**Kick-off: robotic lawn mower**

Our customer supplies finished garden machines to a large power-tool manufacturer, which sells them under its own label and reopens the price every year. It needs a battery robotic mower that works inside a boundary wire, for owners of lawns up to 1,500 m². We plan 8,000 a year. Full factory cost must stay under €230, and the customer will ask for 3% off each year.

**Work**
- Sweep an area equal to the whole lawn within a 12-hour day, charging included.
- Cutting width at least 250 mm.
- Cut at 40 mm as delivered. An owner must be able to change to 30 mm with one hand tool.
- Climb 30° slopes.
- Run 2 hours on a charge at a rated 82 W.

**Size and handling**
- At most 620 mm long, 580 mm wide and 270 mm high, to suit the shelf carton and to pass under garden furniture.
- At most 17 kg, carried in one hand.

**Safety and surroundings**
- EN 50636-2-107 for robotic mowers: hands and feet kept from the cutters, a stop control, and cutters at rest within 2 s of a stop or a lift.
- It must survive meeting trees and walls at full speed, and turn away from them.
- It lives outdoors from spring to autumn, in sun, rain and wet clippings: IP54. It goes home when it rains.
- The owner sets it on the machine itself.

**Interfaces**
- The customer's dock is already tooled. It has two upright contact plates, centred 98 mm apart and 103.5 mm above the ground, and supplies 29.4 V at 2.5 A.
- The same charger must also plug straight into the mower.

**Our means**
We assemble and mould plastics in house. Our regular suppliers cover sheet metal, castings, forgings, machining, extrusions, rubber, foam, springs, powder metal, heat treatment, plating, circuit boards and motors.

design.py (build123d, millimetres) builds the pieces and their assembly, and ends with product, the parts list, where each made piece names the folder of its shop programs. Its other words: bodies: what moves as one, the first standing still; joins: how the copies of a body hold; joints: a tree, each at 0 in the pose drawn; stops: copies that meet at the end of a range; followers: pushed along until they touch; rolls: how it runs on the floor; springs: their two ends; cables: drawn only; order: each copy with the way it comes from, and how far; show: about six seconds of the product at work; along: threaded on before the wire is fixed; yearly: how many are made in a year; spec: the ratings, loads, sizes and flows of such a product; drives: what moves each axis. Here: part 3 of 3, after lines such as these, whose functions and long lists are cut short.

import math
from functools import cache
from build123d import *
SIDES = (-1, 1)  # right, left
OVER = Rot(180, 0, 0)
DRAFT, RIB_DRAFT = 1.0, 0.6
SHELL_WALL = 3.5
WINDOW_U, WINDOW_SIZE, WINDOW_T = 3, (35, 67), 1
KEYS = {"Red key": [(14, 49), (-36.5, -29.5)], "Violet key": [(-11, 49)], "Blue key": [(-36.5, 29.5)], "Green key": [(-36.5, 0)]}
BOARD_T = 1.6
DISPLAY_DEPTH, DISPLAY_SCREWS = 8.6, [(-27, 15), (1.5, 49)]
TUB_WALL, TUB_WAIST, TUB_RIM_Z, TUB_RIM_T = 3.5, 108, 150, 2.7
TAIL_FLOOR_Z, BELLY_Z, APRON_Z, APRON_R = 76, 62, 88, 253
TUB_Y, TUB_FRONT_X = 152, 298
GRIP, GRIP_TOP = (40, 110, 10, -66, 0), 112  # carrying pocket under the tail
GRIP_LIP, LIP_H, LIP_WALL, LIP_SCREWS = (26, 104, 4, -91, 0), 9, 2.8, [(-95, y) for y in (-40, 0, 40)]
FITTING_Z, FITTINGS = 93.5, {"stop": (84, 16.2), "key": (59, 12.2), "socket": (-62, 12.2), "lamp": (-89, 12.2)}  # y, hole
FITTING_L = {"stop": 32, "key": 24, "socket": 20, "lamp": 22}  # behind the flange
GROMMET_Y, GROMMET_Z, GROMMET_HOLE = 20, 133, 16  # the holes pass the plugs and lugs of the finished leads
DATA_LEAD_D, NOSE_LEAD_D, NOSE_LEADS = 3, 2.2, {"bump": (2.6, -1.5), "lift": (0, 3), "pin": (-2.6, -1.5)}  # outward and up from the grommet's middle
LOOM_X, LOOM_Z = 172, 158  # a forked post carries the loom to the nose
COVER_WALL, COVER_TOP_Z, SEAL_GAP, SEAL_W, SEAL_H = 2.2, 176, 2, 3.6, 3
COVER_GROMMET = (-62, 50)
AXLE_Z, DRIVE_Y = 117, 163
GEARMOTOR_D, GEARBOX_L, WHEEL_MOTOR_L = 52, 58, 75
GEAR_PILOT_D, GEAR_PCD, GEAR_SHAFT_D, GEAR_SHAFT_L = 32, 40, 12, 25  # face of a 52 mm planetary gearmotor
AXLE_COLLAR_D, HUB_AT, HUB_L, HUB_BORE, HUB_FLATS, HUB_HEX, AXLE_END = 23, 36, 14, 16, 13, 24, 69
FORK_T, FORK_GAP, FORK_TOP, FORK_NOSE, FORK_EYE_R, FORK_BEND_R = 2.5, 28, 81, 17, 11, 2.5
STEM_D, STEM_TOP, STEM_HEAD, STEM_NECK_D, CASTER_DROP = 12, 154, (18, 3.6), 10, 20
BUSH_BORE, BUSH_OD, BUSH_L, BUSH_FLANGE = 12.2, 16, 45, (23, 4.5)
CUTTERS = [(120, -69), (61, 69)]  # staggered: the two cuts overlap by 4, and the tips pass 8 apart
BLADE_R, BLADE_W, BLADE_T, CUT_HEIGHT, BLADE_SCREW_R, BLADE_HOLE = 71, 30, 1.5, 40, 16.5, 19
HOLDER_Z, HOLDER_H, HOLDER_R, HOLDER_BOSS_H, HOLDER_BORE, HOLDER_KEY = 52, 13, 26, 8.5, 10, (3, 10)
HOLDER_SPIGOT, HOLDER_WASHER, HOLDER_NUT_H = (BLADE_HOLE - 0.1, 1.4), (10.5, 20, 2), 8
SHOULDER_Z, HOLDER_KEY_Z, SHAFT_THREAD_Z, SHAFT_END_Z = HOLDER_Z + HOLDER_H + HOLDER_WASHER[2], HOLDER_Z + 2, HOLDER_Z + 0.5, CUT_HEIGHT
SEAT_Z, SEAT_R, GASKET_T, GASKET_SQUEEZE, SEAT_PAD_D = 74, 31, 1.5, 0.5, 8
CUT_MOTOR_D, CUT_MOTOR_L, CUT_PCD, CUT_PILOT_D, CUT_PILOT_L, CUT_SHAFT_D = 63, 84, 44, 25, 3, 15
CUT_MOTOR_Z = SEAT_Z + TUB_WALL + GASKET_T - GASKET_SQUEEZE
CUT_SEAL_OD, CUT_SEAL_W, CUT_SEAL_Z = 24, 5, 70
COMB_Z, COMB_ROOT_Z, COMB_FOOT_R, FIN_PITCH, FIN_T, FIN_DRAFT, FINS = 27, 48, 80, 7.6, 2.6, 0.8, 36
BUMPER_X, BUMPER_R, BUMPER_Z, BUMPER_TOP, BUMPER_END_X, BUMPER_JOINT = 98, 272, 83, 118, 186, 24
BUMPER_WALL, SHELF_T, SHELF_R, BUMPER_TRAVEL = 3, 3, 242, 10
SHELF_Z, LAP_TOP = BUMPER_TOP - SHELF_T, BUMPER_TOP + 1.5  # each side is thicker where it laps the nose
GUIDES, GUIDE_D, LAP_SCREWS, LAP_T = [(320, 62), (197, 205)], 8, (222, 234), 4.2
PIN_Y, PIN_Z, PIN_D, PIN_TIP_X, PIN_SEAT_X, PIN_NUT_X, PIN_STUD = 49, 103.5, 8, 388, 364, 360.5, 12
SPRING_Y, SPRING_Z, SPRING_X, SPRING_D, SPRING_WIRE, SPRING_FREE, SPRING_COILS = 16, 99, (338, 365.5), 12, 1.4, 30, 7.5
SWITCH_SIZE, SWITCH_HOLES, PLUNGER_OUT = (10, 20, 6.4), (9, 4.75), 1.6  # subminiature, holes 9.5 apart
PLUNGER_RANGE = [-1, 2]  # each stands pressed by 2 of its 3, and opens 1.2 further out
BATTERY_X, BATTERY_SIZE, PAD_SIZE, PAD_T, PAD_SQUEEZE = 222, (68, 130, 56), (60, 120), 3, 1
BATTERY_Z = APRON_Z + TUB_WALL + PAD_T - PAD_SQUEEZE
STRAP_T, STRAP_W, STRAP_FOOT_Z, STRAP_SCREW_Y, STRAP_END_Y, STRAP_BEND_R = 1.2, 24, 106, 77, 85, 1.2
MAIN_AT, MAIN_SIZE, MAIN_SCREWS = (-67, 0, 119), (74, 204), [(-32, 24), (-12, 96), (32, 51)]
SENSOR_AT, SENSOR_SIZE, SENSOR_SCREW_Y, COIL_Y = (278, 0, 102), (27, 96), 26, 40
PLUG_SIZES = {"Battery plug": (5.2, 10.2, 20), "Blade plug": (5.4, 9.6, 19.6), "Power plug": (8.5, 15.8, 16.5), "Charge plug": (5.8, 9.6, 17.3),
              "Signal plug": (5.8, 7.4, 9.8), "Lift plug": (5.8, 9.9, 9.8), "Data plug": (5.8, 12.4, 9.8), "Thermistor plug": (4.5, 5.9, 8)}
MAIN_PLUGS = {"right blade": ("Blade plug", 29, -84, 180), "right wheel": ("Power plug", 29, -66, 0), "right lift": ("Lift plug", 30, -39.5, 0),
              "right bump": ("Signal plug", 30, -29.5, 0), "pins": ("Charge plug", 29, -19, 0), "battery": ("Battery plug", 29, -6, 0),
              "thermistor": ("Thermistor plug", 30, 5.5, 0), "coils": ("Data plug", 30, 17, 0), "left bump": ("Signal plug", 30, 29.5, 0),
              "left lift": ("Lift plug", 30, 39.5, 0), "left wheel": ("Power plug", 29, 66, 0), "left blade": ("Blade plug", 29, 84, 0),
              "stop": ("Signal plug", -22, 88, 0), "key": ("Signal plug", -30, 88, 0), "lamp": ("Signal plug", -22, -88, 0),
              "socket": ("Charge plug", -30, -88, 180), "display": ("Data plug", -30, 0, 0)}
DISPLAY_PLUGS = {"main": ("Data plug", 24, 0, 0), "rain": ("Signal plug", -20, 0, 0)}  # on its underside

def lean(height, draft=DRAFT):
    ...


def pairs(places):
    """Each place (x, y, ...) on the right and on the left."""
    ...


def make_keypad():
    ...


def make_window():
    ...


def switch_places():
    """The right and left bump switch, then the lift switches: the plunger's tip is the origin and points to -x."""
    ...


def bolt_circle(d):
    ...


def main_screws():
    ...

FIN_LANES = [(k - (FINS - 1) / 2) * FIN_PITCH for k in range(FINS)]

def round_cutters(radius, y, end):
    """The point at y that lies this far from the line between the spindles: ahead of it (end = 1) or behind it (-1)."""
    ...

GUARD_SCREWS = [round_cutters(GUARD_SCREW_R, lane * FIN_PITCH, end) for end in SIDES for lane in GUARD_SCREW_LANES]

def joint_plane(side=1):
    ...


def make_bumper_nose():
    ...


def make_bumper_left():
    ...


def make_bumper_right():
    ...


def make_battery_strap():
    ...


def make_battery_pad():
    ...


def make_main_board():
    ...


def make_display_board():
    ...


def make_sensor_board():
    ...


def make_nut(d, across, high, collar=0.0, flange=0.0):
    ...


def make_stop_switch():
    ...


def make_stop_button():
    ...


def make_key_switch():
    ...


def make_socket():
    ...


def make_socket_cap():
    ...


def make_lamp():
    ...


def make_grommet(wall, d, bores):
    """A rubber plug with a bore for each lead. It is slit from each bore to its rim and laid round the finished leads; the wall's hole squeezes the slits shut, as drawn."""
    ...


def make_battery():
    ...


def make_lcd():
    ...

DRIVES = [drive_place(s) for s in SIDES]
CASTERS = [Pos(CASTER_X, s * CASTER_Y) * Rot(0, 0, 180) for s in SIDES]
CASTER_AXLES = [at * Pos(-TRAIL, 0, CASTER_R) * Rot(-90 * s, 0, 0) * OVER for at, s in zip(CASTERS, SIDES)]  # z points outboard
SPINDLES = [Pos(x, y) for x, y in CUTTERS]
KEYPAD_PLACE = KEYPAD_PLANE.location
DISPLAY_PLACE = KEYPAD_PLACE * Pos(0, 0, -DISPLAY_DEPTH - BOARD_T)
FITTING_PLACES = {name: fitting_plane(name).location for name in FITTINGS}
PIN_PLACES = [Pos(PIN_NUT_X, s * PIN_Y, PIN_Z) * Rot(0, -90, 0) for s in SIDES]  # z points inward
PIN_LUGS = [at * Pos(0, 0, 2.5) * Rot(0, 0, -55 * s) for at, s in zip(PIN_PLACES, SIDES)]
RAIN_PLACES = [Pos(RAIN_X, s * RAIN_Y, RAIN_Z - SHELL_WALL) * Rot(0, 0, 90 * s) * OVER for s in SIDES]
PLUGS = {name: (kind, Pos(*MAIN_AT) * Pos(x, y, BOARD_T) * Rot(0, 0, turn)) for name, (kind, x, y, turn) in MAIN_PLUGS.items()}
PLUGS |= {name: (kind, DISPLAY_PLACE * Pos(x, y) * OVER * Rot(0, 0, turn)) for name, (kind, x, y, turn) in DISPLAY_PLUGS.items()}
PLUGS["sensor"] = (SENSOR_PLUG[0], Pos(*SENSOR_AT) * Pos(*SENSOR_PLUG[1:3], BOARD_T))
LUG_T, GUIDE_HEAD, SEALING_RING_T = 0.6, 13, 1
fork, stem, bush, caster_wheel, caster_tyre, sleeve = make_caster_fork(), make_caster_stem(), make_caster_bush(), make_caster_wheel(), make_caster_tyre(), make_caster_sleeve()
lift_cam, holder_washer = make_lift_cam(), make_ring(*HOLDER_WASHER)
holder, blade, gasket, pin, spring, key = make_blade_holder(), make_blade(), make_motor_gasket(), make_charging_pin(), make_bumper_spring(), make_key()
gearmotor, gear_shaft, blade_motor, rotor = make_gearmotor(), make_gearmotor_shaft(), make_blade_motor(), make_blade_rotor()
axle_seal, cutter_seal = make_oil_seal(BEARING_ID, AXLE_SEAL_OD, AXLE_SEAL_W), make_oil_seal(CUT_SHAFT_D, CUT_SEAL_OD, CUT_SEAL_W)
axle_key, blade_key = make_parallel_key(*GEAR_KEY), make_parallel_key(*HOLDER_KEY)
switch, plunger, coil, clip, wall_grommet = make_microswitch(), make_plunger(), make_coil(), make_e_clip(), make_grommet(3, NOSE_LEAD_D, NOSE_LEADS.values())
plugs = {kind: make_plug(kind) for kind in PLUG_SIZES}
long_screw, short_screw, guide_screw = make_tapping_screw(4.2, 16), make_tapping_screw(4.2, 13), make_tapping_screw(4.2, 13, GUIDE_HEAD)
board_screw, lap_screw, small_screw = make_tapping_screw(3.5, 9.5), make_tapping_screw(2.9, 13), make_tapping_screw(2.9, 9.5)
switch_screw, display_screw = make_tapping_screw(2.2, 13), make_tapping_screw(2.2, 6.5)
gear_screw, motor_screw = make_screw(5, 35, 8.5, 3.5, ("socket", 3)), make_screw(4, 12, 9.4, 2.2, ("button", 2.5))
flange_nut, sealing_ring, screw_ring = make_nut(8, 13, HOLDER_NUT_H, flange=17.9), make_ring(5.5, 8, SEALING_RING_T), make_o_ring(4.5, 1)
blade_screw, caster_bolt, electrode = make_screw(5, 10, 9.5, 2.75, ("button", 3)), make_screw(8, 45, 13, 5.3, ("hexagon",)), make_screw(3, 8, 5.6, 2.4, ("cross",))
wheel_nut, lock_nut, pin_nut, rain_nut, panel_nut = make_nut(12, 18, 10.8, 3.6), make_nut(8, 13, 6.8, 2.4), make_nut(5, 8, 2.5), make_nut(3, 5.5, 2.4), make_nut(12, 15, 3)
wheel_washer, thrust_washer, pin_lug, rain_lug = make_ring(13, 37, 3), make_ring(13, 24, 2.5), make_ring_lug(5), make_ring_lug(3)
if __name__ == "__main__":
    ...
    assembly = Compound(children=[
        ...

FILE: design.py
        *[at * caster_wheel for at in CASTER_AXLES],  # Caster wheel
        *[at * caster_tyre for at in CASTER_AXLES],  # Caster tyre
        *[at * sleeve for at in CASTER_AXLES],  # Caster sleeve
        *[at * OVER * Pos(0, 0, FORK_GAP / 2 + FORK_T) * caster_bolt for at in CASTER_AXLES],  # Caster bolt
        *[at * Pos(0, 0, FORK_GAP / 2 + FORK_T) * lock_nut for at in CASTER_AXLES],  # Caster nut
        *[at * Pos(0, 0, CUT_MOTOR_Z) * blade_motor for at in SPINDLES],  # Blade motor
        *[at * Pos(0, 0, CUT_MOTOR_Z) * rotor for at in SPINDLES],  # Blade rotor
        *[at * Pos(0, 0, CUT_MOTOR_Z - GASKET_T + GASKET_SQUEEZE) * gasket for at in SPINDLES],  # Motor gasket
        *[at * Pos(0, 0, CUT_SEAL_Z) * cutter_seal for at in SPINDLES],  # Spindle seal
        *[at * Pos(u, v, SEAT_Z) * OVER * motor_screw for at in SPINDLES for u, v in bolt_circle(CUT_PCD)],  # Motor screw
        *[at * Pos(HOLDER_BORE / 2 - 0.6 * HOLDER_KEY[0], 0, HOLDER_KEY_Z) * blade_key for at in SPINDLES],  # Holder key
        *[at * Pos(0, 0, HOLDER_Z + HOLDER_H) * holder_washer for at in SPINDLES],  # Holder washer
        *[at * Pos(0, 0, HOLDER_Z) * holder for at in SPINDLES],  # Blade holder
        *[at * Pos(0, 0, HOLDER_Z - HOLDER_SPIGOT[1]) * OVER * flange_nut for at in SPINDLES],  # Holder nut
        *[at * blade for at in SPINDLES],  # Blade
        *[at * Pos(s * BLADE_SCREW_R, 0, HOLDER_Z - BLADE_T) * OVER * blade_screw for at in SPINDLES for s in SIDES],  # Blade screw
        Location() * make_bumper_nose(),  # Bumper nose-1
        Location() * make_bumper_left(),  # Bumper left-1
        Location() * make_bumper_right(),  # Bumper right-1
        *[joint_plane(s).location * Pos(u, 8 * s, LAP_TOP) * lap_screw for s in SIDES for u in LAP_SCREWS],  # Lap screw
        *[Pos(x, y, BUMPER_TOP + 0.3) * guide_screw for x, y in pairs(GUIDES)],  # Guide screw
        *[Pos(SPRING_X[0], s * SPRING_Y, SPRING_Z) * Rot(0, 90, 0) * spring for s in SIDES],  # Bumper spring
        *[at * Pos(0, 0, PIN_NUT_X - PIN_SEAT_X) * OVER * pin for at in PIN_PLACES],  # Charging pin
        *[at * Pos(0, 0, z) * pin_nut for at in PIN_PLACES for z in (0, 2.5 + LUG_T)],  # Pin nut
        *[at * pin_lug for at in PIN_LUGS],  # Pin lug
        *[at * switch for at in switch_places()[:2]],  # Bump switch
        *[at * plunger for at in switch_places()[:2]],  # Bump plunger
        *[at * switch for at in switch_places()[2:]],  # Lift switch
        *[at * plunger for at in switch_places()[2:]],  # Lift plunger
        *[at * Pos(SWITCH_HOLES[0], s * SWITCH_HOLES[1], SWITCH_SIZE[2]) * switch_screw for at in switch_places() for s in SIDES],  # Switch screw
        FITTING_PLACES["stop"] * make_stop_switch(),  # Stop switch-1
        FITTING_PLACES["stop"] * make_stop_button(),  # Stop button-1
        FITTING_PLACES["stop"] * Pos(0, 0, -TUB_WALL - 0.1) * OVER * make_nut(16, 19, 3),  # Stop nut-1
        FITTING_PLACES["key"] * make_key_switch(),  # Key switch-1
        FITTING_PLACES["socket"] * make_socket(),  # Charging socket-1
        FITTING_PLACES["socket"] * make_socket_cap(),  # Socket cap-1
        FITTING_PLACES["lamp"] * make_lamp(),  # Power lamp-1
        *[FITTING_PLACES[name] * Pos(0, 0, -TUB_WALL - 0.1) * OVER * panel_nut for name in ("key", "socket", "lamp")],  # Panel nut
        *[Pos(TUB_FRONT_X - lean(GROMMET_Z - TUB_WAIST, RIB_DRAFT), s * GROMMET_Y, GROMMET_Z) * Rot(0, 90, 0) * wall_grommet for s in SIDES],  # Wall grommet
        Pos(*COVER_GROMMET, COVER_TOP_Z) * make_grommet(COVER_WALL, DATA_LEAD_D, [(0, 0)]),  # Cover grommet-1
        Pos(BATTERY_X, 0, APRON_Z + TUB_WALL) * make_battery_pad(),  # Battery pad-1
        Pos(BATTERY_X, 0, BATTERY_Z) * make_battery(),  # Battery-1
        Pos(BATTERY_X, 0) * make_battery_strap(),  # Battery strap-1
        *[Pos(BATTERY_X, s * STRAP_SCREW_Y, STRAP_FOOT_Z + STRAP_T) * short_screw for s in SIDES],  # Strap screw
        Pos(*MAIN_AT) * make_main_board(),  # Main board-1
        *[Pos(x, y, MAIN_AT[2] + BOARD_T) * board_screw for x, y in main_screws()],  # Main board screw
        Pos(*SENSOR_AT) * make_sensor_board(),  # Sensor board-1
        *[Pos(*SENSOR_AT) * Pos(0, s * COIL_Y, BOARD_T) * coil for s in SIDES],  # Pick-up coil
        *[Pos(*SENSOR_AT) * Pos(0, s * SENSOR_SCREW_Y, BOARD_T) * small_screw for s in SIDES],  # Sensor board screw
        *[at * plugs[kind] for kind, at in PLUGS.values() if kind == "Power plug"],  # Power plug
        *[at * plugs[kind] for kind, at in PLUGS.values() if kind == "Signal plug"],  # Signal plug
        *[at * plugs[kind] for kind, at in PLUGS.values() if kind == "Data plug"],  # Data plug
        *[at * plugs[kind] for kind, at in PLUGS.values() if kind == "Battery plug"],  # Battery plug
        *[at * plugs[kind] for kind, at in PLUGS.values() if kind == "Blade plug"],  # Blade plug
        *[at * plugs[kind] for kind, at in PLUGS.values() if kind == "Charge plug"],  # Charge plug
        *[at * plugs[kind] for kind, at in PLUGS.values() if kind == "Lift plug"],  # Lift plug
        *[at * plugs[kind] for kind, at in PLUGS.values() if kind == "Thermistor plug"],  # Thermistor plug
        KEYPAD_PLACE * make_keypad(),  # Keypad-1
        KEYPAD_PLACE * Pos(WINDOW_U, 0, -WINDOW_T) * make_window(),  # Window-1
        *[KEYPAD_PLACE * Pos(u, v) * key for u, v in KEYS["Red key"]],  # Red key
        *[KEYPAD_PLACE * Pos(u, v) * key for u, v in KEYS["Violet key"]],  # Violet key
        *[KEYPAD_PLACE * Pos(u, v) * key for u, v in KEYS["Blue key"]],  # Blue key
        *[KEYPAD_PLACE * Pos(u, v) * key for u, v in KEYS["Green key"]],  # Green key
        DISPLAY_PLACE * make_display_board(),  # Display board-1
        DISPLAY_PLACE * Pos(WINDOW_U, 0, BOARD_T) * make_lcd(),  # LCD-1
        *[DISPLAY_PLACE * Pos(u, v) * OVER * display_screw for u, v in pairs(DISPLAY_SCREWS)],  # Display screw
        *[at * Pos(0, 0, -SHELL_WALL) * OVER * electrode for at in RAIN_PLACES],  # Rain electrode
        *[at * rain_lug for at in RAIN_PLACES],  # Rain lug
        *[at * Pos(0, 0, LUG_T) * rain_nut for at in RAIN_PLACES],  # Rain nut
    ])


# ---------------------------------------------------------------- product
def copies(name, count=2, first=1):
    return [f"{name}-{k}" for k in range(first, first + count)]


def each(names, k):
    """Copy k of each of these pieces."""
    return [f"{name}-{k}" for name in names.split(", ")]


def made(folder, material, finish, **more):
    return {"folder": folder, "material": material, "finish": finish, **more}


def bought(name, finish, material, grams, **more):
    return {"bought": name, "finish": finish, "material": material, "grams": grams, **more}

def thread(male, d, pitch, z0, z1, x=0.0, y=0.0):
    return {"male": male, "d": d, "pitch": pitch, "from": [x, y, z0], "to": [x, y, z1]}


def point(place, *at):
    return [round(v, 2) for v in (place * Pos(*at)).position]


def way(place, *along):
    return [round(v, 4) for v in (place * Pos(*along)).position - place.position]


def put(names, source, travel, **more):
    return {"put": [names] if isinstance(names, str) else names, "from": list(source), "travel": travel, **more}


def group(name, first, *steps):
    return {"group": name, "steps": [{"put": [first] if isinstance(first, str) else first}, *steps]}


def plug(name):
    kind = PLUGS[name][0]
    return f"{kind}-{[n for n in PLUGS if PLUGS[n][0] == kind].index(name) + 1}"


UP, DOWN, AHEAD, BACK = (0, 0, 1), (0, 0, -1), (1, 0, 0), (-1, 0, 0)
HANDS = [(1, "right", -1), (2, "left", 1)]
GEARMOTOR = "DC gear motor 52 mm, brushed 24 V 30 W, 120:1, 28 rpm, 6 N m, with spring-applied brake 0.1 N m 24 V 5 W"
BLADE_MOTOR = "DC motor 63 mm, brushed 24 V 42 W, 4000 rpm, two ball bearings"
BEARING = "deep groove ball bearing 6804-2RS, 20 x 32 x 7"
MICROSWITCH = "sealed subminiature microswitch 30 V 0.1 A, long-stroke plunger 1 N, closed from 0.8 to 3 mm, with leads"
STOP = "emergency stop switch 16 mm IP65, normally closed, twist to release, 30 V 3 A"
SOCKET = "charging socket 12 mm IP65, 2 pins 30 V 5 A, with screw cap"
GEAR_SCREW = "low-head socket screw DIN 7984 M5 x 35, with locking patch and captive sealing ring"
SEALING_SCREW = "sealing screw for plastics 4.2 x 13, with captive O-ring 4.5 x 1"

PIECES = {
    "Chassis": made("chassis", "PP-GF30", "black plastic"),
    "Shell": made("shell", "ASA", "#f4f5f5 plastic"),
    "Rain cover": made("rain_cover", "ABS", "dark grey plastic"),
    "Cover seal": made("cover_seal", "foam", "black foam"),
    "Blade shield": made("blade_shield", "galvanised steel DX51D", "zinc steel"),
    "Foot guard": made("foot_guard", "PP-GF30", "black plastic"),
    "Grip lip": made("grip_lip", "PP-GF30", "black plastic"),
    "Wheel": made("wheel", "PA6-GF30", "#1a1a1c plastic"),
    "Tyre": made("tyre", "rubber NR", "black rubber"),
    "Hub cap": made("hub_cap", "PP", "#1a1a1c plastic"),
    "Wheel hub": made("wheel_hub", "sintered stainless steel", "stainless steel"),
    "Axle": made("axle", "stainless steel 303", "stainless steel", threads=[thread(True, 12, 1.75, HUB_AT + HUB_L + 2.5, AXLE_END)]),
    "Axle housing": made("axle_housing", "aluminium A380", "aluminium"),
    "End cap": made("end_cap", "PA6", "black plastic"),
    "Caster fork": made("caster_fork", "steel DC01", "#c9c58a zinc steel"),
    "Caster stem": made("caster_stem", "cold-heading steel C10C", "#c9c58a zinc steel"),
    "Caster bush": made("caster_bush", "acetal (POM)", "black plastic"),
    "Lift cam": made("lift_cam", "acetal (POM)", "black plastic"),
    "Caster wheel": made("caster_wheel", "PA6", "#3c3d40 plastic"),
    "Caster tyre": made("caster_tyre", "TPU", "#5e2018 plastic"),
    "Caster sleeve": made("caster_sleeve", "stainless steel 304", "stainless steel"),
    "Motor gasket": made("motor_gasket", "foam", "black foam"),
    "Blade holder": made("blade_holder", "aluminium A380", "aluminium", threads=[thread(False, 5, 0.8, 0, HOLDER_BOSS_H, s * BLADE_SCREW_R) for s in SIDES]),
    "Blade": made("blade", "stainless steel 420", "stainless steel"),
    "Bumper nose": made("bumper_nose", "ASA", "#1c1c1c plastic"),
    "Bumper left": made("bumper_left", "ASA", "#1c1c1c plastic"),
    "Bumper right": made("bumper_right", "ASA", "#1c1c1c plastic"),
    "Bumper spring": made("bumper_spring", "stainless steel 304", "stainless steel"),
    "Charging pin": made("charging_pin", "brass C360", "nickel", threads=[thread(True, 5, 0.8, -2, -PIN_STUD)]),
    "Battery pad": made("battery_pad", "foam", "dark grey foam"),
    "Battery strap": made("battery_strap", "galvanised steel DX51D", "zinc steel"),
    "Main board": made("main_board", "FR4", "green"),
    "Sensor board": made("sensor_board", "FR4", "green"),
    "Display board": made("display_board", "FR4", "green"),
    "Keypad": made("keypad", "PC", "#26262b plastic"),
    "Window": made("window", "PC", "clear"),
    **{name: made("key", "silicone", f"{colour} plastic") for name, colour in zip(KEYS, ("#d0382a", "#4a4680", "#3878c0", "#62b050"))},
    **{name: {"bought": size} for names, size in (
        ("Shell screw", "TAPPING 4.2x16"), ("Guard screw, Lip screw, Shield screw, Housing screw, Strap screw", "TAPPING 4.2x13"), ("Main board screw", "TAPPING 3.5x9.5"), ("Lap screw", "TAPPING 2.9x13"),
        ("End cap screw, Bush screw, Sensor board screw", "TAPPING 2.9x9.5"), ("Switch screw", "TAPPING 2.2x13"), ("Display screw", "TAPPING 2.2x6.5"),
        ("Wheel nut", "ISO7040 M12"), ("Pin nut", "ISO4035 M5"), ("Rain nut", "ISO4032 M3"), ("Thrust washer", "ISO7089 M12"), ("Holder washer", "ISO7089 M10"),
        ("Housing O-ring", "ORING 55x1.5"), ("Pillar O-ring", "ORING 9x1.5")) for name in names.split(", ")},
    **{name: {"bought": size, "finish": "stainless steel"} for name, size in (
        ("Rain electrode", "ISO7045 M3x8 with locking patch"), ("Blade screw", "ISO7380 M5x10 with locking patch"), ("Stem clip", "DIN6799 8"))},
    **{name: {"bought": size, "finish": "zinc steel"} for name, size in (("Caster bolt", "ISO4017 M8x45"), ("Caster nut", "ISO7040 M8"))},
    "Gearmotor screw": bought(GEAR_SCREW, "stainless steel", "stainless steel 304", 6, threads=[thread(True, 5, 0.8, -19, -35)]),
    "Motor screw": bought("flanged button-head screw M4 x 12, with locking patch", "stainless steel", "stainless steel 304", 1.8, threads=[thread(True, 4, 0.7, 0, -12)]),
    "Cover screw": bought(SEALING_SCREW, "stainless steel", "stainless steel 304", 2, threads=[thread(True, 4.2, -1.4, 0, -13)]),
    "Screw O-ring": bought(SEALING_SCREW, "black rubber", "rubber NBR", 0.02),
    "Holder nut": bought("flange nut DIN 6923 M8, with locking patch", "zinc steel", "steel", 7, threads=[thread(False, 8, 1.25, 0, HOLDER_NUT_H)]),
    "Sealing ring": bought(GEAR_SCREW, "aluminium", "aluminium", 0.1),
    "Bearing inner ring": bought(BEARING, "steel", "steel 100Cr6", 6),
    "Bearing outer ring": bought(BEARING, "steel", "steel 100Cr6", 12),
    "Guide screw": bought("washer-head screw for plastics 4.2 x 13", "stainless steel", "stainless steel 304", 3, threads=[thread(True, 4.2, -1.4, 0, -13)]),
    "Wheel washer": bought("large washer ISO 7093 M12", "zinc steel", "steel", 22),
    "Axle key": bought("parallel key DIN 6885 A 4 x 4 x 14", "steel", "steel C45", 1.6),
    "Holder key": bought("parallel key DIN 6885 A 3 x 3 x 10", "steel", "steel C45", 0.6),
    "Axle seal": bought("oil seal 20 x 28 x 4", "black rubber", "rubber NBR", 3),
    "Spindle seal": bought("oil seal 15 x 24 x 5", "black rubber", "rubber NBR", 3),
    "Wheel gearmotor": bought(GEARMOTOR, "zinc steel", "steel", 1500, threads=[thread(False, 5, 0.8, 0, -10, u, v) for u, v in bolt_circle(GEAR_PCD)]),
    "Gearmotor shaft": bought(GEARMOTOR, "steel", "steel", 37),
    "Blade motor": bought(BLADE_MOTOR, "zinc steel", "steel", 720, threads=[thread(False, 4, 0.7, 0, 9, u, v) for u, v in bolt_circle(CUT_PCD)]),
    "Blade rotor": bought(BLADE_MOTOR, "steel", "steel", 430, threads=[thread(True, 8, 1.25, SHAFT_THREAD_Z - CUT_MOTOR_Z, SHAFT_END_Z - CUT_MOTOR_Z)]),
    "Battery": bought("lithium-ion battery pack 7S3P 25.9 V 6.6 Ah 15 A, with protection board and thermistor", "#2a62b8 plastic", "PVC", 1300),
    **{name: bought(MICROSWITCH, "black plastic", "PBT", 3) for name in ("Bump switch", "Lift switch")},
    **{name: bought(MICROSWITCH, "red plastic", "acetal (POM)", 0.2) for name in ("Bump plunger", "Lift plunger")},
    "Stop switch": bought(STOP, "black plastic", "PA6", 12, threads=[thread(True, 16, 1, 0, -10)]),
    "Stop button": bought(STOP, "#c8201c plastic", "PC", 4),
    "Stop nut": bought("panel nut M16 x 1", "black plastic", "PA6", 1, threads=[thread(False, 16, 1, 0, 3)]),
    "Key switch": bought("key switch 12 mm IP65, 30 V 2 A", "chrome", "zinc", 18, threads=[thread(True, 12, 1, 0, -10)]),
    "Charging socket": bought(SOCKET, "black plastic", "PA6", 9, threads=[thread(True, 12, 1, 0, -10), thread(True, 12, 1, 2.5, 11)]),
    "Socket cap": bought(SOCKET, "black plastic", "PA6", 3, threads=[thread(False, 12, 1, 2.5, 11)]),
    "Power lamp": bought("panel lamp 12 mm IP65, LED 24 V 10 mA", "chrome", "brass", 14, threads=[thread(True, 12, 1, 0, -10)]),
    "Panel nut": bought("panel nut M12 x 1", "nickel", "brass", 2, threads=[thread(False, 12, 1, 0, 3)]),
    "Wall grommet": bought("split sealing grommet for a 16 hole in a 3 wall, three leads of 2.2", "black rubber", "rubber EPDM", 1.5),
    "Cover grommet": bought("split sealing grommet for a 16 hole in a 2.2 wall, one lead of 3", "black rubber", "rubber EPDM", 1.5),
    "Pin lug": bought("crimp ring terminal M5", "tin", "copper", 0.5),
    "Rain lug": bought("crimp ring terminal M3", "tin", "copper", 0.45),
    "Power plug": bought("JST VH connector, 4 pins 10 A, header and keyed plug", "#eeeadc plastic", "PA6", 3.5),
    "Signal plug": bought("JST XH connector, 2 pins 3 A, header and keyed plug", "#eeeadc plastic", "PA6", 0.6),
    "Data plug": bought("JST XH connector, 4 pins 3 A, header and keyed plug", "#eeeadc plastic", "PA6", 1),
    "Battery plug": bought("XT30 connector, 2 pins 15 A, header and keyed plug", "#e0b820 plastic", "PA6", 2),
    "Blade plug": bought("Mini-Fit Jr connector, 2 pins 9 A, header and keyed plug", "#eeeadc plastic", "PA6", 2),
    "Charge plug": bought("Micro-Fit connector, 2 pins 5 A, header and keyed plug", "black plastic", "PA6", 1.2),
    "Lift plug": bought("JST XH connector, 3 pins 3 A, header and keyed plug", "#eeeadc plastic", "PA6", 0.8),
    "Thermistor plug": bought("JST PH connector, 2 pins 2 A, header and keyed plug", "#eeeadc plastic", "PA6", 0.3),
    "Pick-up coil": bought("radial inductor 100 mH", "black plastic", "ferrite", 4),
    "LCD": bought("backlit LCD module 128 x 64, I2C, 3.3 V 40 mA", "#7f8f84 plastic", "glass", 24),
}

BODIES, JOINTS, JOINS, STOPS, FOLLOWERS, DRIVEN = {"chassis": ["Chassis-1"]}, [], [], [], [], []
for k, hand, side in HANDS:
    drive, caster, spindle, bump, lift = DRIVES[k - 1], CASTERS[k - 1], SPINDLES[k - 1], switch_places()[k - 1], switch_places()[k + 1]
    BODIES |= {f"{hand} wheel": each("Wheel, Tyre, Hub cap, Wheel hub, Wheel washer, Wheel nut, Axle, Gearmotor shaft, Axle key", k) + copies("Bearing inner ring", 2, 2 * k - 1),
               f"{hand} blade": each("Blade rotor, Holder washer, Holder key, Blade holder, Holder nut, Blade", k) + copies("Blade screw", 2, 2 * k - 1),
               f"{hand} caster": each("Caster fork, Caster stem, Thrust washer, Lift cam, Stem clip, Caster sleeve, Caster bolt, Caster nut", k),
               f"{hand} caster wheel": each("Caster wheel, Caster tyre", k), f"{hand} bump plunger": [f"Bump plunger-{k}"], f"{hand} lift plunger": [f"Lift plunger-{k}"]}
    JOINTS += [{"name": f"{hand} wheel", "type": "hinge", "on": "chassis", "moves": f"{hand} wheel", "at": point(drive, 0, 0, HUB_AT), "axis": [0, 1, 0]},
               {"name": f"{hand} blade", "type": "hinge", "on": "chassis", "moves": f"{hand} blade", "at": point(spindle, 0, 0, CUT_MOTOR_Z), "axis": [0, 0, -1]},
               # It swivels without end; the ground holds it up, and it drops by its own weight
               {"name": f"{hand} caster", "type": "turn-slide", "on": "chassis", "moves": f"{hand} caster", "at": point(caster, 0, 0, APRON_Z), "axis": [0, 0, 1],
                "range": {"slide": [-CASTER_DROP, 0], "turn": [-180, 180]}, "lifted": True, "holds_by": "load"},
               {"name": f"{hand} caster wheel", "type": "hinge", "on": f"{hand} caster", "moves": f"{hand} caster wheel", "at": point(CASTER_AXLES[k - 1], 0, 0, 0), "axis": [0, 1, 0]},
               {"name": f"{hand} bump switch", "type": "slide", "on": "chassis", "moves": f"{hand} bump plunger", "at": point(bump, 3, 0, SWITCH_SIZE[2] / 2), "axis": way(bump, -1, 0, 0), "range": PLUNGER_RANGE},
               {"name": f"{hand} lift switch", "type": "slide", "on": "chassis", "moves": f"{hand} lift plunger", "at": point(lift, 3, 0, SWITCH_SIZE[2] / 2), "axis": way(lift, -1, 0, 0), "range": PLUNGER_RANGE}]
    FOLLOWERS += [{"joint": f"{hand} bump switch", "between": [f"Bump plunger-{k}", "Bumper nose-1"], "toward": 1}, {"joint": f"{hand} lift switch", "between": each("Lift plunger, Lift cam", k), "toward": 1}]
    STOPS += [{"joint": f"{hand} caster.slide", "at": -CASTER_DROP, "between": each("Lift cam, Caster bush", k)}, {"joint": f"{hand} caster.slide", "at": 0, "between": each("Thrust washer, Caster bush", k)}]
    # Wheel: 0.058 N m/A x 120 x 0.7, at 1.3 A and at the bridge's limit of 2.2 A. Blade: 0.052 N m/A less 0.03 for brushes and seal, at 2.5 A and at its limit of 5 A.
    # Both are braked through the back contacts of their relay; the wheel motor's spring brake then holds 0.1 N m x 120 = 12 N m.
    DRIVEN += [{"joint": f"{hand} wheel", "by": each("Wheel gearmotor, Gearmotor shaft", k), "rated": 6, "peak": 10, "speed": 168, "brake": True},
               {"joint": f"{hand} blade", "by": each("Blade motor, Blade rotor", k), "rated": 0.1, "peak": 0.23, "speed": 24000, "brake": False}]
    JOINS += [[*each("Tyre, Wheel", k), "glue"], [*each("Hub cap, Wheel", k), "snap"], [*each("Axle seal, Axle housing", k), "press"], [f"Spindle seal-{k}", "Chassis-1", "press"],
              [*each("Caster stem, Caster fork", k), "weld"], [*each("Caster tyre, Caster wheel", k), "overmould"], [*each("Stem clip, Caster stem", k), "snap"],
              [f"Pick-up coil-{k}", "Sensor board-1", "solder"], *([f"Bearing inner ring-{n}", f"Axle-{k}", "press"] for n in (2 * k - 1, 2 * k))]  # the stem is projection welded
KEY_COPIES = [f"{name}-{n + 1}" for name, places in KEYS.items() for n in range(len(places))]
JOINS += [[name, "Keypad-1", "glue"] for name in ("Window-1", "Shell-1")] + [["Cover seal-1", "Rain cover-1", "glue"], ["Battery pad-1", "Battery-1", "glue"], ["LCD-1", "Display board-1", "solder"], ["LCD-1", "Display board-1", "glue"]]
JOINS += [[name, "Chassis-1", "snap"] for name in copies("Wall grommet")] + [["Cover grommet-1", "Rain cover-1", "snap"]]
# Only the header is soldered: the plug, drawn in one with it, pulls out
JOINS += [[plug(name), f"{board} board-1", "solder"] for board, names in (("Main", MAIN_PLUGS), ("Display", DISPLAY_PLUGS), ("Sensor", ["sensor"])) for name in names]
BODIES |= {"bumper": ["Bumper nose-1", "Bumper left-1", "Bumper right-1", *copies("Lap screw", 4), *copies("Charging pin"), *copies("Pin nut", 4), *copies("Pin lug")], "stop button": ["Stop button-1"]}
# The play of its slots also lets the bumper slew by half a degree, so that a knock at one end opens that side's switch first
JOINTS += [{"name": "bumper", "type": "slide", "on": "chassis", "moves": "bumper", "at": [GUIDES[0][0], 0, SHELF_Z], "axis": [-1, 0, 0], "range": [0, BUMPER_TRAVEL]},
           # It latches inside its switch, and a twist lets it go; the key switch's barrel and the five keys have no joint
           {"name": "stop button", "type": "slide", "on": "chassis", "moves": "stop button", "at": point(FITTING_PLACES["stop"], 0, 0, 5), "axis": way(FITTING_PLACES["stop"], 0, 0, -1), "range": [0, 4],
            "holds_by": ["Stop button-1", "Stop switch-1"]}]
STOPS += [{"joint": "bumper", "at": end, "between": [f"Bumper {part}-1", "Chassis-1"]} for end in (0, BUMPER_TRAVEL) for part in ("nose", "left", "right")]


def drive_steps(k, hand, side):
    """One wheel drive, built on the bench and screwed to the tub."""
    out, inward = (0, side, 0), (0, -side, 0)
    bearing = lambda n: each("Bearing inner ring, Bearing outer ring", n)
    return [group(f"{hand} axle", f"Axle-{k}", put(bearing(2 * k - 1), inward, 20), put(bearing(2 * k), out, 60)),
            group(f"{hand} gearmotor", each("Wheel gearmotor, Gearmotor shaft", k), put(f"Axle key-{k}", way(DRIVES[k - 1], 1, 0, 0), 30)),
            group(f"{hand} drive", f"Axle housing-{k}", put(f"Axle seal-{k}", inward, 40), put(f"@{hand} axle", inward, 80), put(f"@{hand} gearmotor", inward, 40),
                  *(put(each("Gearmotor screw, Sealing ring", n), out, 50) for n in range(4 * k - 3, 4 * k + 1)),
                  put(f"End cap-{k}", out, 60), put(copies("End cap screw", 2, 2 * k - 1), out, 30), put(f"Housing O-ring-{k}", inward, 165)),
            put(f"@{hand} drive", out, 175), put(copies("Housing screw", 4, 4 * k - 3), out, 40)]


def caster_steps(k, hand, side):
    return [group(f"{hand} roller", f"Caster wheel-{k}", {"put": [f"Caster tyre-{k}"], "in_place": "poured"}, put(f"Caster sleeve-{k}", (0, side, 0), 35)),
            group(f"{hand} caster", f"Caster fork-{k}", put(f"Caster stem-{k}", DOWN, 80), put(f"@{hand} roller", DOWN, 70), put(f"Caster bolt-{k}", (0, -side, 0), 50),
                  put(f"Caster nut-{k}", (0, side, 0), 20), put(f"Thrust washer-{k}", UP, 75)),
            put(f"@{hand} caster", DOWN, 75), put(f"Lift cam-{k}", UP, 30), put(f"Stem clip-{k}", AHEAD, 20)]


def wheel_steps(k, hand, side):
    out = (0, side, 0)
    return [group(f"{hand} wheel", f"Wheel-{k}", put(f"Tyre-{k}", out, 50), put(f"Wheel hub-{k}", (0, -side, 0), 30)), put(f"@{hand} wheel", out, 60),
            put(f"Wheel washer-{k}", out, 30), put(f"Wheel nut-{k}", out, 30), put(f"Hub cap-{k}", out, 35)]


def fitting_steps(name, parts, nut):
    out = way(FITTING_PLACES[name], 0, 0, 1)
    return [put(parts, out, 40), {"put": [nut], "path": [[(2 - FITTING_L[name]) * v for v in out], [0, 0, 70]]}]


NORMAL = way(KEYPAD_PLACE, 0, 0, 1)
UNDER = [-v for v in NORMAL]
ORDER = [
    {"put": ["Chassis-1"]}, put(copies("Caster bush"), DOWN, BUSH_L), put(copies("Bush screw", 4), DOWN, 20), put(copies("Spindle seal"), UP, 90), put(copies("Motor gasket"), UP, 90),
    *(put(each("Blade motor, Blade rotor", k), UP, 115) for k in (1, 2)), put(copies("Motor screw", 8), DOWN, 30),
    group("guard", "Foot guard-1", put("Blade shield-1", UP, 10), put(copies("Guard screw", len(GUARD_SCREWS)), UP, 20)), put("@guard", DOWN, 40), put(copies("Shield screw", 4), DOWN, 40),
    put("Grip lip-1", DOWN, 20), put(copies("Lip screw", len(LIP_SCREWS)), DOWN, 30),
    *(step for hand in HANDS for step in drive_steps(*hand) + caster_steps(*hand)),
    *(put(each(f"{kind} switch, {kind} plunger", k), UP, 50) for kind in ("Lift", "Bump") for k in (1, 2)), put(copies("Switch screw", 8), UP, 40),
    group("bumper", "Bumper nose-1", put(copies("Charging pin"), AHEAD, 25), put(["Pin nut-1", "Pin nut-3"], BACK, 12), put(copies("Pin lug"), BACK, 12), put(["Pin nut-2", "Pin nut-4"], BACK, 12),
          put(["Bumper left-1", "Bumper right-1"], UP, 45), put(copies("Lap screw", 4), UP, 20)),
    # The bumper comes down ahead of the springs, is pushed back against them and drops onto its posts. The grommets follow the leads.
    put(copies("Bumper spring"), AHEAD, 15), {"put": ["@bumper"], "path": [[0, 0, 7], [4, 0, 0], [0, 0, 63]]}, put(copies("Guide screw", 4), UP, 40), put(copies("Wall grommet"), AHEAD, 15),
    *fitting_steps("stop", ["Stop switch-1", "Stop button-1"], "Stop nut-1"), *fitting_steps("key", "Key switch-1", "Panel nut-1"),
    *fitting_steps("socket", ["Charging socket-1", "Socket cap-1"], "Panel nut-2"), *fitting_steps("lamp", "Power lamp-1", "Panel nut-3"),
    group("sensor board", "Sensor board-1", put([*copies("Pick-up coil"), plug("sensor")], UP, 10)), put("@sensor board", UP, 60), put(copies("Sensor board screw"), UP, 60),
    group("main board", "Main board-1", put([plug(name) for name in MAIN_PLUGS], UP, 10)), put("@main board", UP, 90), put(copies("Main board screw", 6), UP, 50),
    group("battery", "Battery-1", put("Battery pad-1", DOWN, 10)), put("@battery", UP, 70), put("Battery strap-1", UP, 60), put(copies("Strap screw"), UP, 60),
    put(copies("Pillar O-ring"), UP, 10), group("rain cover", "Rain cover-1", put("Cover seal-1", DOWN, 10), put("Cover grommet-1", UP, 10)), put("@rain cover", UP, 50),
    *(put(each("Cover screw, Screw O-ring", n), UP, 40) for n in range(1, 9)),
    group("display", "Display board-1", put("LCD-1", NORMAL, 10), put([plug(name) for name in DISPLAY_PLUGS], UNDER, 10)),
    group("keypad", "Keypad-1", put("Window-1", NORMAL, 10), put(KEY_COPIES, UNDER, 15), put("@display", UNDER, 15), put(copies("Display screw", 4), UNDER, 20)),
    group("shell", "Shell-1", put("@keypad", NORMAL, 40), put(copies("Rain electrode"), UP, 30), put(copies("Rain lug"), DOWN, 60), put(copies("Rain nut"), DOWN, 60)),
    put("@shell", UP, 100), put(copies("Shell screw", 6), DOWN, 130),
    *(step for hand in HANDS for step in wheel_steps(*hand)),
    put(copies("Holder washer"), DOWN, 35), {"put": copies("Holder key"), "path": [[5, 0, 0], [0, 0, -30]]}, put(copies("Blade holder"), DOWN, 40), put(copies("Holder nut"), DOWN, 25), put(copies("Blade"), DOWN, 25), put(copies("Blade screw", 4), DOWN, 25)]


def cable(d, colours, *corners, moves=0, sheath=None):
    """The cores of a lead of that width, side by side round these corners, bare or in a round sheath; its last few corners ride on the bumper."""
    points, colours, stations = [Vector(*c) for c in corners], colours.split(), []
    ways = [(b - a).normalized() for a, b in zip(points, points[1:])]
    share, room = math.sin(math.pi / len(colours)) if len(colours) > 1 else math.inf, d - 0.4 * bool(sheath)
    core, across = round(room - room / (1 + share), 1), ways[0].cross(Vector(*AHEAD)).normalized()
    for k, (p, a, b) in enumerate(zip(points, ways[:1] + ways, ways + ways[-1:])):
        body, back = "bumper" if k >= len(points) - moves else "chassis", 3.3 * d * math.tan(math.radians(a.get_angle(b)) / 2)
        if back > 0.3:
            stations.append((body, p - a * back, a, across))
            p, across = p + b * back, across.rotate(Axis((0, 0, 0), a.cross(b)), a.get_angle(b))
        stations.append((body, p, b, across))
    lay = lambda at, along, side, n: at + side.rotate(Axis((0, 0, 0), along), 360 * n / len(colours)) * (room - core) / 2
    return [{"d": core, "finish": f"{colour} plastic", "through": [[body, [round(v, 2) for v in lay(at, along, side, n)], [round(v, 3) for v in along]] for body, at, along, side in stations]}
            for n, colour in enumerate(colours)] + (cable(d, sheath, *corners, moves=moves) if sheath else [])


def lead_out(name, z, aside=0.0):
    """The top of a plug on the main board, and the corner above it."""
    kind, at = PLUGS[name]
    x, y, top = point(at, 0, aside, PLUG_SIZES[kind][2])
    return (x, y, top), (x, y, z)


def to_nose(name, lane, level, aside=0.0):
    """From a plug, over the gearmotors, through the loom's post and over the battery."""
    z = LOOM_Z + 1.8 + 3.1 * level
    return *lead_out(name, z, aside), (40, lane, z), (LOOM_X + 15, lane, z)


def through_wall(name, side, x):
    """Down behind the tub's front wall and through its grommet, as far as x."""
    aside, up = NOSE_LEADS[name]
    y, z = side * (GROMMET_Y + aside), GROMMET_Z + up
    return (262, y, LOOM_Z + 4 + up), (278, y, z), (x, y, z)


def fitting_lead(name, d, colours):
    """From a rear fitting, up and along under the main board, and round its edge to the plug."""
    side, (top, over), at = math.copysign(1, FITTINGS[name][0]), lead_out(name, 148), FITTING_PLACES[name]
    (x, y, z), under, edge = point(at, 0, 0, -FITTING_L[name] - 10), MAIN_AT[2] - 6.5, side * (MAIN_SIZE[1] / 2 + 5)
    return cable(d, colours, point(at, 0, 0, -FITTING_L[name]), (x, y, z), (x, y + side, under), (top[0], edge, under), (top[0], edge, over[2]), over, top)


def tether():
    """The loop that ties the cap to its socket."""
    at = FITTING_PLACES["socket"]
    out, drop = Vector(*way(at, 0, 0, 1)), Vector(*DOWN)
    stations = [(25, 3, drop), (26, 16, drop), (15, 30, -out), (3, 19, -drop), (1, 8.5, -drop)]  # outward, downward, heading
    return [{"d": 1.2, "finish": "black plastic", "through": [["chassis", [round(v, 2) for v in at.position + out * u + drop * w], [round(v, 3) for v in along]] for u, w, along in stations]}]


# Rails
#   Pack: 25.9 V (29.4 full), 3.2 A at 82 W, 14.4 A with all four motors at their limits; battery lead 1.5 mm2; fuse F1 15 A on the main board, then a suppressor diode.
#   Charge: 29.4 V 2.5 A from the nose pins or the rear socket, each with its own diode, bleeder and sense input, then through a MOSFET and the fuse F3 5 A.
#   The controller closes that MOSFET only while the thermistor reads 0 to 45 C, and drives nothing while the socket is live.
#   Switched: the pack through the slow fuse F2 1.5 A and the key switch; it feeds the lamp and, through the closed stop switch, the coils of the relays K1 and K2 and of both wheel brakes.
#   5 V 1 A and 3.3 V 0.3 A, from the key switch or either charging inlet: controller, tilt sensor, compass and grip sensor; the display lead takes 5 V, the coil lead 3.3 V.
# Loads
#   Right and left blade motor: a MOSFET stage each, limited to 5 A by its shunt and the controller, on a pair of 0.75 mm2. Plus is on pin 1 of both plugs, and both blades turn clockwise from above.
#   Right and left wheel motor: a DRV8870 bridge each, limited to 2.2 A and watched for overload, on a pair of 0.5 mm2; a second pair feeds its brake through a MOSFET, 5 W to open it and, chopped to half the current, 1.3 W to hold it open; speed is ramped at 0.5 m/s2, so that the nose stays down on 30 degrees.
#   Each side's two motors hang on the changeover contacts of one relay. The stop button, the key, a flat pack, or the controller (lift, tilt, a hand in the grip) lets it drop.
#   That parts them from their drivers, lays the blade motor across 2.2 ohm (6.6 A at first, at rest in 0.7 s), and shorts the wheel motor. The brakes lose their current at the same time, and hold the wheels on a slope.
#   Two bump switches, two lift switches and the pack's thermistor: inputs of the controller, a pair of wires each. The grip's sensor is a pad under the main board, right over the pocket.
#   Two pick-up coils: amplified on the sensor board, then four wires to two analogue inputs.
#   LCD, five keys, Wi-Fi, remote receiver and rain electrodes: the display board, on a serial lead of four wires.
# The leads of two or more wires that pass a grommet have a round sheath, which fills its bore.
PACK_REAR = BATTERY_X - BATTERY_SIZE[0] / 2
LEADS = [cable(4.6, "red black", *lead_out("battery", 156), (40, -14, 156), (130, -22, 135), (PACK_REAR, -22, 135)),
         cable(2.2, "white grey", *lead_out("thermistor", 154), (40, 14, 154), (130, 22, 135), (PACK_REAR, 22, 135)),
         cable(DATA_LEAD_D, "red yellow black white", *to_nose("coils", 0, 2), (point(PLUGS["sensor"][1], 0, 0, 0)[0], 0, LOOM_Z + 8), point(PLUGS["sensor"][1], 0, 0, PLUG_SIZES["Data plug"][2])),
         cable(DATA_LEAD_D, "red yellow black white", *lead_out("display", 142), (*COVER_GROMMET, 152), (*COVER_GROMMET, 189), (60, 60, 186), (75, 0, 186), point(PLUGS["main"][1], 0, 0, 23),
               point(PLUGS["main"][1], 0, 0, PLUG_SIZES["Data plug"][2]), sheath="grey"),
         fitting_lead("stop", 2.4, "yellow orange"), fitting_lead("key", 2.4, "red orange"), fitting_lead("socket", 2.8, "red black"), fitting_lead("lamp", 2.4, "orange black"), tether()]
for k, hand, side in HANDS:
    drive, (x, y), bump, lift, lug, rain = DRIVES[k - 1], CUTTERS[k - 1], switch_places()[k - 1], switch_places()[k + 1], PIN_LUGS[k - 1], RAIN_PLACES[k - 1]
    tail, motor_z, lead_z = -GEARBOX_L - WHEEL_MOTOR_L - 7, CUT_MOTOR_Z + CUT_MOTOR_L - 7.5, SWITCH_SIZE[2] / 2
    LEADS += [cable(3.4, "blue white red black", *lead_out(f"{hand} wheel", 149), point(drive, 0, 149 - AXLE_Z, tail + 3.5), point(drive, 0, 19, tail + 3.5)),
              cable(3.8, "brown white", *lead_out(f"{hand} blade", motor_z), (5, y, motor_z), (x - CUT_MOTOR_D / 2 - 4, y, motor_z)),
              cable(NOSE_LEAD_D, "green white", *to_nose(f"{hand} bump", 5.2 * side, 0), *through_wall("bump", side, 310), point(bump, 13, -20 * side, 27), point(bump, 13, -20 * side, lead_z), point(bump, 13, -8 * side, lead_z), sheath="grey"),
              cable(NOSE_LEAD_D, "yellow white", *to_nose(f"{hand} lift", 4.2 * side, 1), *through_wall("lift", side, 313), (313, side * 60, 135), (266, side * 116, 134), point(lift, 36, 0, lead_z), point(lift, 14.6, 0, lead_z), sheath="grey"),
              cable(NOSE_LEAD_D, "red" if side < 0 else "black", *to_nose("pins", 1.6 * side, 0, 2 * side), *through_wall("pin", side, 307), (320, 5 * side, 111.8), (356, 5 * side, 111.8),
                    point(lug, 14.5, 0, 1.5), point(lug, 10.5, 0, 1.5), moves=2),
              cable(1.4, "grey", point(rain, 9.5, 0, 1.5), point(rain, 20, 0, 1.5), (-116, 30 * side, 171), (-102, 14 * side, 181), point(PLUGS["rain"][1], 0, -1.25 * side, 16.5), point(PLUGS["rain"][1], 0, -1.25 * side, PLUG_SIZES["Signal plug"][2]))]

product = {
    "name": "Robotic lawn mower", "yearly": 8000, "pieces": PIECES, "bodies": BODIES, "joins": JOINS, "joints": JOINTS, "stops": STOPS, "followers": FOLLOWERS, "drives": DRIVEN,
    "springs": [{"copy": f"Bumper spring-{k}", "from": ["chassis", [SPRING_X[0], side * SPRING_Y, SPRING_Z]], "to": ["bumper", [SPRING_X[1], side * SPRING_Y, SPRING_Z]]} for k, _, side in HANDS],
    "rolls": {"along": [1, 0, 0], "wheels": [[f"{hand} {joint}", f"{tyre_name}-{k}"] for k, hand, _ in HANDS for joint, tyre_name in (("wheel", "Tyre"), ("caster wheel", "Caster tyre"))]},
    "cables": [core for lead in LEADS for core in lead], "order": ORDER,
    "show": [{"move": {"right caster.turn": 180, "left caster.turn": -180, "right blade": 720, "left blade": 720}, "seconds": 1},
             {"move": {"roll": 600, "right blade": 3600, "left blade": 3600}, "seconds": 2.5, "steady": True},
             {"move": {"bumper": BUMPER_TRAVEL, "right blade": 3960, "left blade": 3960}, "seconds": 0.4},
             {"move": {"bumper": 0, "right caster.turn": 0, "left caster.turn": 0, "right blade": 4500, "left blade": 4500}, "seconds": 0.6},
             {"move": {"roll": 200, "right blade": 6120, "left blade": 6120}, "seconds": 1.5}],
    "spec": {"size": [560, 515, 250], "grams": 15000, "volts": 25.9, "watts": 82, "ip": 54, "run_hours": 2,
             "loads": [{"on": "Bumper nose-1", "newtons": 180, "way": list(BACK), "at": [BUMPER_X + BUMPER_R, 0, SHELF_Z]}, {"joint": "right wheel", "newton_metres": 10},
                       {"on": "Chassis-1", "newtons": 600, "way": list(UP), "at": [GRIP[3], 0, GRIP_TOP]},
                       {"on": "Grip lip-1", "newtons": 600, "way": list(BACK), "at": [GRIP_LIP[3] + GRIP_LIP[0] / 2, 0, TAIL_FLOOR_Z - 2]},
                       {"on": "Foot guard-1", "newtons": 180, "way": list(BACK), "at": [*round_cutters(COMB_FOOT_R + 1, FIN_LANES[FINS // 4], 1), COMB_Z + 3]}]},
}
